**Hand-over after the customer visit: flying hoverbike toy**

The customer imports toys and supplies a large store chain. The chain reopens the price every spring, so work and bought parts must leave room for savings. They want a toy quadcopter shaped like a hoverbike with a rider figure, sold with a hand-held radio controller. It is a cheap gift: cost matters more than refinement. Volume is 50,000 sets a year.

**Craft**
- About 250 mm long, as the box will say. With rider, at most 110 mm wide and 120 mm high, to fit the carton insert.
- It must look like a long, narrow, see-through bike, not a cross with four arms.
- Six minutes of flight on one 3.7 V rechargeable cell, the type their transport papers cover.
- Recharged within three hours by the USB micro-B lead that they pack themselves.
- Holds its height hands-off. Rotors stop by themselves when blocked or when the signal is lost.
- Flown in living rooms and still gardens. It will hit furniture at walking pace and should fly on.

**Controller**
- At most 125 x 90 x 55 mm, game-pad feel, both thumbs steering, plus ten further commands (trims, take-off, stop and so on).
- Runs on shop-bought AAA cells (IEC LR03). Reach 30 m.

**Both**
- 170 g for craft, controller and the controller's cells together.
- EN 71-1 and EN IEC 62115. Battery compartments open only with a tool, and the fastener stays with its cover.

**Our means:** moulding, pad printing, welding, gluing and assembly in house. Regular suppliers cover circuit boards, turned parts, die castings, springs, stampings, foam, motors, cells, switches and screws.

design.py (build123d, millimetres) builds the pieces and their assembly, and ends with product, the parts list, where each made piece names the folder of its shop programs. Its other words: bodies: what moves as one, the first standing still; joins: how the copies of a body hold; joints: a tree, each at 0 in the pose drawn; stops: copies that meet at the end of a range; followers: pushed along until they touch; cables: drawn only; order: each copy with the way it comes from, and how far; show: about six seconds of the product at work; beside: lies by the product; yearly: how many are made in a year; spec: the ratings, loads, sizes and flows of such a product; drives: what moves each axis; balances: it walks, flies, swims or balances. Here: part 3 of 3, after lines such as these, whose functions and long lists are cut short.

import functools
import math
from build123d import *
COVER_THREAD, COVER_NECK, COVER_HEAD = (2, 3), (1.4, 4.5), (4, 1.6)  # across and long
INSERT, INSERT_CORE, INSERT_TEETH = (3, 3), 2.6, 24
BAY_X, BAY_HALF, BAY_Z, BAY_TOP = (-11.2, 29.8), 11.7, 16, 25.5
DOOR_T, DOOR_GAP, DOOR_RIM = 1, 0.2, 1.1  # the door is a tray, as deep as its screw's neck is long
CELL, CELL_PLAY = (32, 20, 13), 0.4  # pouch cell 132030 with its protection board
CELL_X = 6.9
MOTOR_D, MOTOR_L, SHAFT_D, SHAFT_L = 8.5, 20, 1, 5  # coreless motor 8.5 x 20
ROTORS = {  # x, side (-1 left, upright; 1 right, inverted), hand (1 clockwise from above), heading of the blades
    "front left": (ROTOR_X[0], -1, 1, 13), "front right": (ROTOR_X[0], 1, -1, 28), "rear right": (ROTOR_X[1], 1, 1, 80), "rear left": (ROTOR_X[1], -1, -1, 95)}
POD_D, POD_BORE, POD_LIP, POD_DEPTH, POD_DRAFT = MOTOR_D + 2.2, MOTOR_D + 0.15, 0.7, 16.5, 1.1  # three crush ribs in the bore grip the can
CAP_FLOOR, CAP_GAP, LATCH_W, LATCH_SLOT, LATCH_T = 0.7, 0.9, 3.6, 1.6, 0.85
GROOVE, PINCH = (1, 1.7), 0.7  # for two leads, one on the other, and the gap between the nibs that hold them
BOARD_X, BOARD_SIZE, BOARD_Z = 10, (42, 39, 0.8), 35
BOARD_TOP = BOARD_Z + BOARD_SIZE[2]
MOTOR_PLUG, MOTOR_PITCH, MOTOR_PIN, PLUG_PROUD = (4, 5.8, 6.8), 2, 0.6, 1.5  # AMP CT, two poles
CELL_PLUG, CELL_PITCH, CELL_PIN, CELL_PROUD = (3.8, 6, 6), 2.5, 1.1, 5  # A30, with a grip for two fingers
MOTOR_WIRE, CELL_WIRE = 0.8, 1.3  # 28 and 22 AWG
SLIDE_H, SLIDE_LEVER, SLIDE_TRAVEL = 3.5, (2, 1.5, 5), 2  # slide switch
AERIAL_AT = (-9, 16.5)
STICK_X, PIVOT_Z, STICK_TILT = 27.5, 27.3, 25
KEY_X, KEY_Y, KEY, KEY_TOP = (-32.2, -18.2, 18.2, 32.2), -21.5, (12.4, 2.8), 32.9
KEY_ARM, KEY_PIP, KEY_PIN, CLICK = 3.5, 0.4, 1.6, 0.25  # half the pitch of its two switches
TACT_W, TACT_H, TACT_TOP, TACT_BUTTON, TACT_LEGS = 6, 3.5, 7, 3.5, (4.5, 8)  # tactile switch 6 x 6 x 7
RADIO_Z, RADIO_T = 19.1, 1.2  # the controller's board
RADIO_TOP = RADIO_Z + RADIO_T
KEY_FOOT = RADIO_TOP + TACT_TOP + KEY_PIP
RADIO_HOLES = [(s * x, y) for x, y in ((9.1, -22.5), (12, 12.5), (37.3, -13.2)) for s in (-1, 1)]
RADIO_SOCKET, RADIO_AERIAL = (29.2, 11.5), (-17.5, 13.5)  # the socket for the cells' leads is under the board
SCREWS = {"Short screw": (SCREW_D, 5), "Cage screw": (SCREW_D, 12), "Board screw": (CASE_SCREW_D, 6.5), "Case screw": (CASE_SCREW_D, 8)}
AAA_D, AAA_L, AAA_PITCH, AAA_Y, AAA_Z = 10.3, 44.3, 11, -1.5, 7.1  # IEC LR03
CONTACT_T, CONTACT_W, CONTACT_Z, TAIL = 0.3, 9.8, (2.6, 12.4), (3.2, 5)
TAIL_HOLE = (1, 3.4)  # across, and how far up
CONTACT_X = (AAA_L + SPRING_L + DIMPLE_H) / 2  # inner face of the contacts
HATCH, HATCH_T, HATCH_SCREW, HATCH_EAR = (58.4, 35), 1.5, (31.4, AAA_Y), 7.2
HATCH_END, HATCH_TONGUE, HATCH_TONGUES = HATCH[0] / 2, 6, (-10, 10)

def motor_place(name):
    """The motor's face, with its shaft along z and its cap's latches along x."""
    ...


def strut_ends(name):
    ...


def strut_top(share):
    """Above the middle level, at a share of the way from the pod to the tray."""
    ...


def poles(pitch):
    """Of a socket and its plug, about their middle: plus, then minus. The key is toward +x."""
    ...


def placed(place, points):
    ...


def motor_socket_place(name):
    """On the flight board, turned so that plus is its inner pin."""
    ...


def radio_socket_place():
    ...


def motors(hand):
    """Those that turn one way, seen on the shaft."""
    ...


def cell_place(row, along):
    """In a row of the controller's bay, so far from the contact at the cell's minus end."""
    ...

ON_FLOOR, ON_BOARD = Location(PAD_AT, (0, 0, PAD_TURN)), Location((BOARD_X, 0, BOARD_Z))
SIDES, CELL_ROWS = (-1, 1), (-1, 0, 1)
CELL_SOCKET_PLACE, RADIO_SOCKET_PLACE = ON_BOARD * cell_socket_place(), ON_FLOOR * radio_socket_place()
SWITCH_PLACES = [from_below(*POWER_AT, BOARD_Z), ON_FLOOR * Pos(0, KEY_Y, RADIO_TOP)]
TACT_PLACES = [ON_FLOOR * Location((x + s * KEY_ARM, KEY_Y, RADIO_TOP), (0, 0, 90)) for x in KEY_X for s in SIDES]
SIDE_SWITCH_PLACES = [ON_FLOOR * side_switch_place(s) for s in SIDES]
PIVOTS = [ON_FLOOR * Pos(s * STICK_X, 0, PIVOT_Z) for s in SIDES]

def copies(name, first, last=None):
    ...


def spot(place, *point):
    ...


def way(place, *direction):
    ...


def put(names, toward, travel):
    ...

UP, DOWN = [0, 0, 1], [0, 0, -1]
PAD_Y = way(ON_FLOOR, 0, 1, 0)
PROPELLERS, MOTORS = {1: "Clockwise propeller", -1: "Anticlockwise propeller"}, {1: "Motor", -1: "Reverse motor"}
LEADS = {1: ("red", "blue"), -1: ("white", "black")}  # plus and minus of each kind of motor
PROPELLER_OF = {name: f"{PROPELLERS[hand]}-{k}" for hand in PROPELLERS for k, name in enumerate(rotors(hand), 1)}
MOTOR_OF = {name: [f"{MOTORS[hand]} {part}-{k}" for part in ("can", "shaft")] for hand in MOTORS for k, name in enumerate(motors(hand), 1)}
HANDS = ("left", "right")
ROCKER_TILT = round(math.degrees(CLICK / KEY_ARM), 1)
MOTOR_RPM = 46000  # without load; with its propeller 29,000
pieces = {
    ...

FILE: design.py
    "Door screw": {"bought": "captive pan head screw M2 x 7.5, cross recess, 3 of thread on a neck", "material": "steel, nickel plated", "finish": "nickel", "grams": 0.24,
                   "threads": [{"male": True, "d": COVER_THREAD[0], "pitch": 0.4, "from": [0, 0, -COVER_NECK[1]], "to": [0, 0, -COVER_NECK[1] - COVER_THREAD[1]]}]},
    "Door insert": {"bought": "knurled brass heat-set insert, thread M2, 3 across and 3 long, for a hole of 2.6", "material": "brass", "finish": "brass", "grams": 0.08,
                    "threads": [{"male": False, "d": COVER_THREAD[0], "pitch": 0.4, "from": [0, 0, 0], "to": [0, 0, -INSERT[1]]}]},
    "AAA cell": {"bought": "CELL AAA", "grams": 11.5},
    **{name: {"bought": f"TAPPING {d}x{length}"} for name, (d, length) in SCREWS.items()}}

bodies, joints, drives, followers, stops = {"frame": ["Lower cage-1"]}, [], [], [], []
joins = [["Rider right-1", "Rider left-1", "glue"], ["Right arm-1", "Rider right-1", "glue"], ["Left arm-1", "Rider left-1", "glue"],  # he closes round the seat's bridge, and his fists round the grips
         ["Cell pad-1", "Chassis-1", "glue"],  # self-adhesive
         ["Barometer ring-1", "Flight board-1", "glue"], ["Barometer foam-1", "Barometer ring-1", "glue"],  # only the ring is adhesive: the chip breathes through the bare, open-celled cover
         ["Door insert-1", "Lower cage-1", "press"], ["Door insert-2", "Lower shell-1", "press"],  # melted in
         ["Cell plug-1", "Cell socket-1", "press"], ["Battery plug-1", "Battery socket-1", "press"],  # plugged by hand like the motors' plugs, and held by the contacts' springs
         *([name, "Flight board-1", "solder"] for name in (*copies("Motor socket", 4), "Cell socket-1", "Charge socket-1", "Barometer-1", "Slide switch-1")),
         *([name, "Radio board-1", "solder"] for name in (*copies("Stick module", 2), *copies("Tact switch", 8), *copies("Side switch", 2), "Slide switch-2", "Battery socket-1")),
         *([name, "Lower shell-1", "press"] for name in copies("Bridge contact", 2) + copies("Terminal contact", 2)),
         *([f"Cell spring-{k}", contact, "solder"] for k, contact in enumerate(("Terminal contact-2", "Bridge contact-1", "Bridge contact-2"), 1)),
         ["Light guide-1", "Upper shell-1", "press"], *([f"Slider-{k}", f"Slide lever-{k}", "press"] for k in (1, 2))]

for k, name in enumerate(ROTORS, 1):
    rotor = name + " rotor"
    bodies[rotor] = [MOTOR_OF[name][1], PROPELLER_OF[name]]
    joins += [[MOTOR_OF[name][0], "Chassis-1", "press"], [f"Motor cap-{k}", "Chassis-1", "snap"], [*bodies[rotor][::-1], "press"], [f"Motor plug-{k}", f"Motor socket-{k}", "press"]]
    joints.append({"name": rotor, "type": "hinge", "on": "frame", "moves": rotor, "at": spot(motor_place(name)), "axis": [0, 0, -ROTORS[name][2]]})
    drives.append({"joint": rotor, "by": MOTOR_OF[name], "rated": 0.0011, "peak": 0.0025, "speed": MOTOR_RPM * 6})

for k, (name, place) in enumerate(zip(("craft switch", "controller switch"), SWITCH_PLACES), 1):
    bodies[name] = [f"Slide lever-{k}", f"Slider-{k}"]
    joints.append({"name": name, "type": "slide", "on": "frame", "moves": name, "at": spot(place, 0, 0, SLIDE_H), "axis": way(place, 1, 0, 0), "range": [0, SLIDE_TRAVEL], "holds_by": [f"Slide switch-{k}", f"Slide lever-{k}"]})
    stops += [{"joint": name, "at": end, "between": [f"Slide lever-{k}", f"Slide switch-{k}"]} for end in (0, SLIDE_TRAVEL)]

for k, hand in enumerate(HANDS, 1):
    stick, key, button, place = hand + " stick", hand + " shoulder key", hand + " shoulder button", SIDE_SWITCH_PLACES[k - 1]
    bodies.update({stick: [f"Stick lever-{k}", f"Stick cap-{k}"], key: [f"Shoulder key-{k}"], button: [f"Side button-{k}"]})
    joins.append([f"Stick cap-{k}", f"Stick lever-{k}", "press"])
    joints.append({"name": stick, "type": "ball", "on": "frame", "moves": stick, "at": spot(PIVOTS[k - 1]), "axis": UP, "range": [-STICK_TILT, STICK_TILT],
                   "holds_by": [f"Stick module-{k}", f"Stick lever-{k}"]})  # a gimbal that cannot twist, and that the module's springs centre
    joints += [{"name": name, "type": "slide", "on": "frame", "moves": name, "at": spot(place, 0, 0, 1), "axis": way(place, 0, -1, 0), "range": [0, CLICK]} for name in (key, button)]  # the key has play before it meets the button, and ends where the switch bottoms
    followers.append({"joint": button, "between": [f"Side button-{k}", f"Shoulder key-{k}"], "toward": -1})

for k, x in enumerate(KEY_X, 1):
    rocker = f"rocker {k}"
    bodies[rocker] = [f"Rocker key-{k}"]
    joints.append({"name": rocker, "type": "hinge", "on": "frame", "moves": rocker, "at": spot(ON_FLOOR, x, KEY_Y, KEY_FOOT + KEY_PIN / 2), "axis": PAD_Y, "range": [-ROCKER_TILT, ROCKER_TILT]})  # it also lifts by its play, and ends where a switch bottoms
    for n in (2 * k - 1, 2 * k):
        button = f"button {n}"
        bodies[button] = [f"Tact button-{n}"]
        joints.append({"name": button, "type": "slide", "on": "frame", "moves": button, "at": spot(TACT_PLACES[n - 1], 0, 0, TACT_H), "axis": DOWN, "range": [0, CLICK]})
        followers.append({"joint": button, "between": [f"Tact button-{n}", f"Rocker key-{k}"], "toward": -1})

drive_steps = [{"put": ["Chassis-1"]}]
for k, name in enumerate(ROTORS, 1):
    back = way(motor_place(name), 0, 0, -1)
    drive_steps += [put(MOTOR_OF[name], back, 30), put(f"Motor cap-{k}", back, 15)]
drive_steps += [
    *(put(PROPELLER_OF[name], way(motor_place(name), 0, 0, 1), 10) for name in ROTORS),
    put("Cell pad-1", DOWN, 10),
    {"group": "flight board", "steps": [{"put": ["Flight board-1"]}, put(copies("Motor socket", 4) + ["Barometer-1"], UP, 10), put(["Slide switch-1", "Slide lever-1"], DOWN, 10),
                                        put(["Cell socket-1", "Charge socket-1"], DOWN, 10), put("Slider-1", DOWN, 10), put("Barometer ring-1", UP, 10), put("Barometer foam-1", UP, 10)]},
    put("@flight board", UP, 25), put(copies("Short screw", 5, 8), UP, 15), put(copies("Motor plug", 4), UP, 15)]
top_steps = [
    {"put": ["Upper cage-1"]}, put("Saddle-1", UP, 50), put(copies("Short screw", 4), DOWN, 15),
    put("Rider right-1", [0, 1, 0], 30), put("Rider left-1", [0, -1, 0], 30), put("Right arm-1", [0, 1, 0], 20), put("Left arm-1", [0, -1, 0], 20)]
radio_steps = [
    {"put": ["Radio board-1"]}, *(put([f"Tact switch-{k}", f"Tact button-{k}"], UP, 10) for k in range(1, 9)), *(put([f"Side switch-{k}", f"Side button-{k}"], UP, 10) for k in (1, 2)),
    put(["Slide switch-2", "Slide lever-2"], UP, 10), *(put([f"Stick module-{k}", f"Stick lever-{k}"], UP, 10) for k in (1, 2)), put("Battery socket-1", DOWN, 10),
    put(copies("Stick cap", 2), UP, 15), put("Slider-2", UP, 10)]

face_steps = [
    {"put": ["Upper shell-1"]}, put(["Light guide-1", *copies("Rocker key", 4), *copies("Shoulder key", 2)], DOWN, 20),
    {"group": "radio", "steps": radio_steps}, put("@radio", DOWN, 35), put(copies("Board screw", len(RADIO_HOLES)), DOWN, 15),
    put("Battery plug-1", DOWN, 15)]  # with the halves side by side: its leads are first soldered to the terminals' tails, above the bay's roof
contact_steps = []
for contact, k, row in zip(("Terminal contact-2", "Bridge contact-1", "Bridge contact-2"), (1, 2, 3), CELL_ROWS):
    contact_steps += [{"group": f"sprung contact {k}", "steps": [{"put": [contact]}, put(f"Cell spring-{k}", way(cell_place(row, 0), 0, 0, 1), 10)]}, put(f"@sprung contact {k}", DOWN, 20)]
controller_steps = [
    {"put": ["Lower shell-1"]}, put("Door insert-2", DOWN, 15), *contact_steps, put("Terminal contact-1", DOWN, 20), {"group": "face", "steps": face_steps}, put("@face", UP, 30), put(copies("Case screw", 4), DOWN, 30),
    put(copies("AAA cell", 3), DOWN, 15),
    {"put": ["Hatch-1"], "turn": {"at": spot(ON_FLOOR, -HATCH_END, AAA_Y, HATCH_T), "axis": PAD_Y, "angle": 7}, "path": [way(ON_FLOOR, 1.5, 0, -0.15), [0, 0, -15]]}, put("Door screw-2", DOWN, 15)]
order = [
    {"put": ["Lower cage-1"]}, put("Door insert-1", DOWN, 15), {"group": "drive", "steps": drive_steps}, put("@drive", UP, 50), {"group": "top", "steps": top_steps}, put("@top", UP, 50),
    put(copies("Cage screw", 4) + copies("Short screw", 9, 10), DOWN, 25),
    put("Cell plug-1", DOWN, 20), put("Flight cell-1", DOWN, 20),  # plugged in the empty bay, while the cell hangs outside on its leads
    {"put": ["Cell door-1"], "turn": {"at": [BAY_X[0], 0, BAY_Z + DOOR_T], "axis": [0, 1, 0], "angle": 22}, "path": [[1.1, 0, -0.45], [0, 0, -15]]}, put("Door screw-1", DOWN, 15),
    {"group": "controller", "steps": controller_steps}, put("@controller", UP, 50)]


def cable(d, finish, start, *points, end):
    """Through the points; it leaves along start and arrives along end."""
    points = [Vector(p) for p in points]
    ways = [Vector(start), *((c - b).normalized() + (b - a).normalized() for a, b, c in zip(points, points[1:], points[2:])), Vector(end)]
    return {"d": d, "finish": finish, "through": [["frame", [round(v, 2) for v in p], [round(v, 3) for v in w.normalized()]] for p, w in zip(points, ways)]}


def motor_lead(name, k, finish):
    """From the brush plate out of the cap, along the strut's groove and up to the plug's pole k."""
    place, (start, end), side = motor_place(name), strut_ends(name), ROTORS[name][1]
    along = (end - start).normalized()
    aside = Vector(-along.Y, along.X) * math.copysign(1, along.X * side)
    out = max(SIDES, key=lambda s: along.dot(Vector(way(place, 0, s, 0))))
    apart, level = (1 - 2 * k) * (MOTOR_WIRE / 2 + 0.02), -MOTOR_L - CAP_GAP / 2
    in_cap = [spot(place, apart, out * r, z) for r, z in ((1, level), (POD_D / 2 - 1.8, level), (POD_D / 2 + 0.4, level + 0.4), (POD_D / 2 + 1.9, level + 3))]
    length = (end - start).length
    groove = lambda distance, rise=0: start + along * distance + Vector(0, 0, strut_top(distance / length) - GROOVE[1] / 2 + apart + rise)
    over_strut = [groove(6.6, -2) + aside * (3.6 - apart), groove(9, 2) + aside * (2.2 - apart)] if side < 0 else [groove(9, 3.4) + aside * 1.2]
    in_groove = [groove(12.5, 1.8), *(groove(distance) for distance in (16.5, 19, length - 17.5, length - 15))]
    pole = Vector(spot(ON_BOARD * motor_socket_place(name), *poles(MOTOR_PITCH)[k], MOTOR_PLUG[2] + PLUG_PROUD))
    inward = Vector(math.copysign(1, along.X), 0, 0)
    to_plug = [groove(length - 10.5, 1.8), groove(length - 7.5, 3.8) - aside * (3.2 + apart), pole - inward * 5.8 + Vector(0, side * 2, -0.5), pole - inward * 2.8 + Vector(0, side * 0.4, 3), pole]
    return cable(MOTOR_WIRE, finish, way(place, 0, out, 0), *in_cap, *over_strut, *in_groove, *to_plug, end=DOWN)


def cell_lead(k, finish):
    """From the plug's pole k round in the bay, and along the top of the cell to its protection board at the front: 50 mm, so that the cell comes out before it is unplugged."""
    pole = Vector(spot(CELL_SOCKET_PLACE, *poles(CELL_PITCH)[k], CELL_PLUG[2] + CELL_PROUD))
    bend, top, y = 3.2 * CELL_WIRE, BAY_Z + DOOR_T + CELL[2], -7 - k * (CELL_WIRE + 0.2)
    level, front = top + CELL_WIRE, CELL_X - CELL[0] / 2
    points = [pole, pole + (0, -bend, -bend), pole + (0, -2 * bend, 0), (pole.X, -2 * bend, level - bend), *((x, y, level) for x in (pole.X - bend, pole.X - 2 * bend, front + 13, front + 9)), (front + 2, y, top)]
    return cable(CELL_WIRE, finish, DOWN, *points, end=(-1, 0, -0.4))


def terminal_lead(k, slack, finish):
    """From a terminal's tail over the bay's roof, with the slack that lets the case lie open on its back edge, and round to the plug's pole k."""
    end, (x, y) = 1 - 2 * k, placed(radio_socket_place(), poles(MOTOR_PITCH))[k]
    level, mouth, bend = CONTACT_Z[1] + 2.8, RADIO_Z - MOTOR_PLUG[2] - PLUG_PROUD, 2.7 + 1.5 * k
    points = [(end * CONTACT_X, AAA_Y + end * AAA_PITCH, CONTACT_Z[1] + TAIL_HOLE[1]), *((*p, level) for p in slack),
              (x - 3, y - 2 * bend, level), (x, y - 2 * bend, level - 3), (x, y - 2 * bend, mouth), (x, y - bend, mouth - bend), (x, y, mouth)]
    return cable(MOTOR_WIRE, finish, way(ON_FLOOR, -end, 0, 0), *(spot(ON_FLOOR, *p) for p in points), end=UP)


def aerial(place, root, run):
    """A quarter wave of wire, 31 mm: up from the board, then level."""
    points = [root, Vector(root) + (4, run, 5), Vector(root) + (27.5, run, 5)]
    return cable(0.5, "white pvc", UP, *(spot(place, *p) for p in points), end=way(place, 1, 0, 0))


# Craft. VBAT: the flight cell, 3.7 V (3.0 to 4.2), good for 16 A, by 22 AWG leads and the 15 A connector to J1: 5.2 A in the hover, 9.9 A at full throttle, 13 A at the drives' peak.
#   VMOT: from VBAT through the main switch Q1, which shuts softly, and is open unless the processor holds it shut. The slide switch, the stop key, a lost signal, a low cell and the charging lead each open it.
#   Each motor (2.5 A and 0.39 N at full throttle, 3.3 A at its peak torque): its two leads and a 4 A plug to its socket, J3 to J6, a low-side MOSFET, a flyback diode and a shunt.
#   By the shunts the processor holds each motor to 3.3 A, and opens Q1 if one stays there for 0.2 s or draws current with its gate low. No brakes, no encoders.
#   +3V0, 60 mA: regulator U1 behind the slide switch; it feeds processor, radio, six-axis sensor, barometer, and a lamp that shines into each cage.
#   VBUS, 5 V 0.3 A: any USB lead in the belly's socket J2 feeds the charger, which fills the cell in its bay in two and a half hours and then lights the rear lamp.
# Controller. 4.5 V from three AAA cells, 35 mA, by two leads, a keyed plug, a diode, a resettable fuse and the slide switch to a 3.0 V regulator: processor, radio, sticks, keys, lamp and buzzer.
cables = [motor_lead(name, k, colour + " pvc") for hand in MOTORS for name in motors(hand) for k, colour in enumerate(LEADS[hand])]
cables += [cell_lead(0, "red pvc"), cell_lead(1, "black pvc"),
           terminal_lead(0, [(15, 12), (9, 8.7), (15, 5.3)], "red pvc"), terminal_lead(1, [(-15, -11), (-8, 1), (0, -4), (8, -11), (15, -2), (21, 3.4)], "black pvc"),
           aerial(Pos(BOARD_X, 0), (*AERIAL_AT, BOARD_TOP), -2), aerial(ON_FLOOR, (*RADIO_AERIAL, RADIO_TOP), 4)]


def spin(turns):
    return {name + " rotor": 360 * turns for name in ROTORS}


product = {
    "name": "25 hoverbike quadcopter with its controller",
    "yearly": 50000,
    "balances": True,
    "pieces": pieces, "bodies": bodies, "joins": joins, "joints": joints, "drives": drives, "stops": stops, "followers": followers, "order": order, "cables": cables,
    "beside": ["Lower shell-1"],
    "show": [{"move": {"craft switch": SLIDE_TRAVEL, "controller switch": SLIDE_TRAVEL}, "seconds": 0.5}, {"light": True, "seconds": 0.5},
             {"move": {"rocker 1": -ROCKER_TILT}, "seconds": 0.3},
             {"move": {"rocker 1": 0, "left stick.tilt": 18, **spin(2)}, "seconds": 1}, {"move": {"left stick.tilt": 0, "right stick.tilt": 18, **spin(7)}, "seconds": 1.5, "steady": True},
             {"move": {"right stick.tilt": 0, "right stick.lean": 18, **spin(12)}, "seconds": 1.5, "steady": True}, {"move": {"right stick.lean": 0, **spin(14)}, "seconds": 1}],
    "spec": {"size": [250, None, None], "grams": 170, "volts": 3.7, "run_hours": 0.1},
}
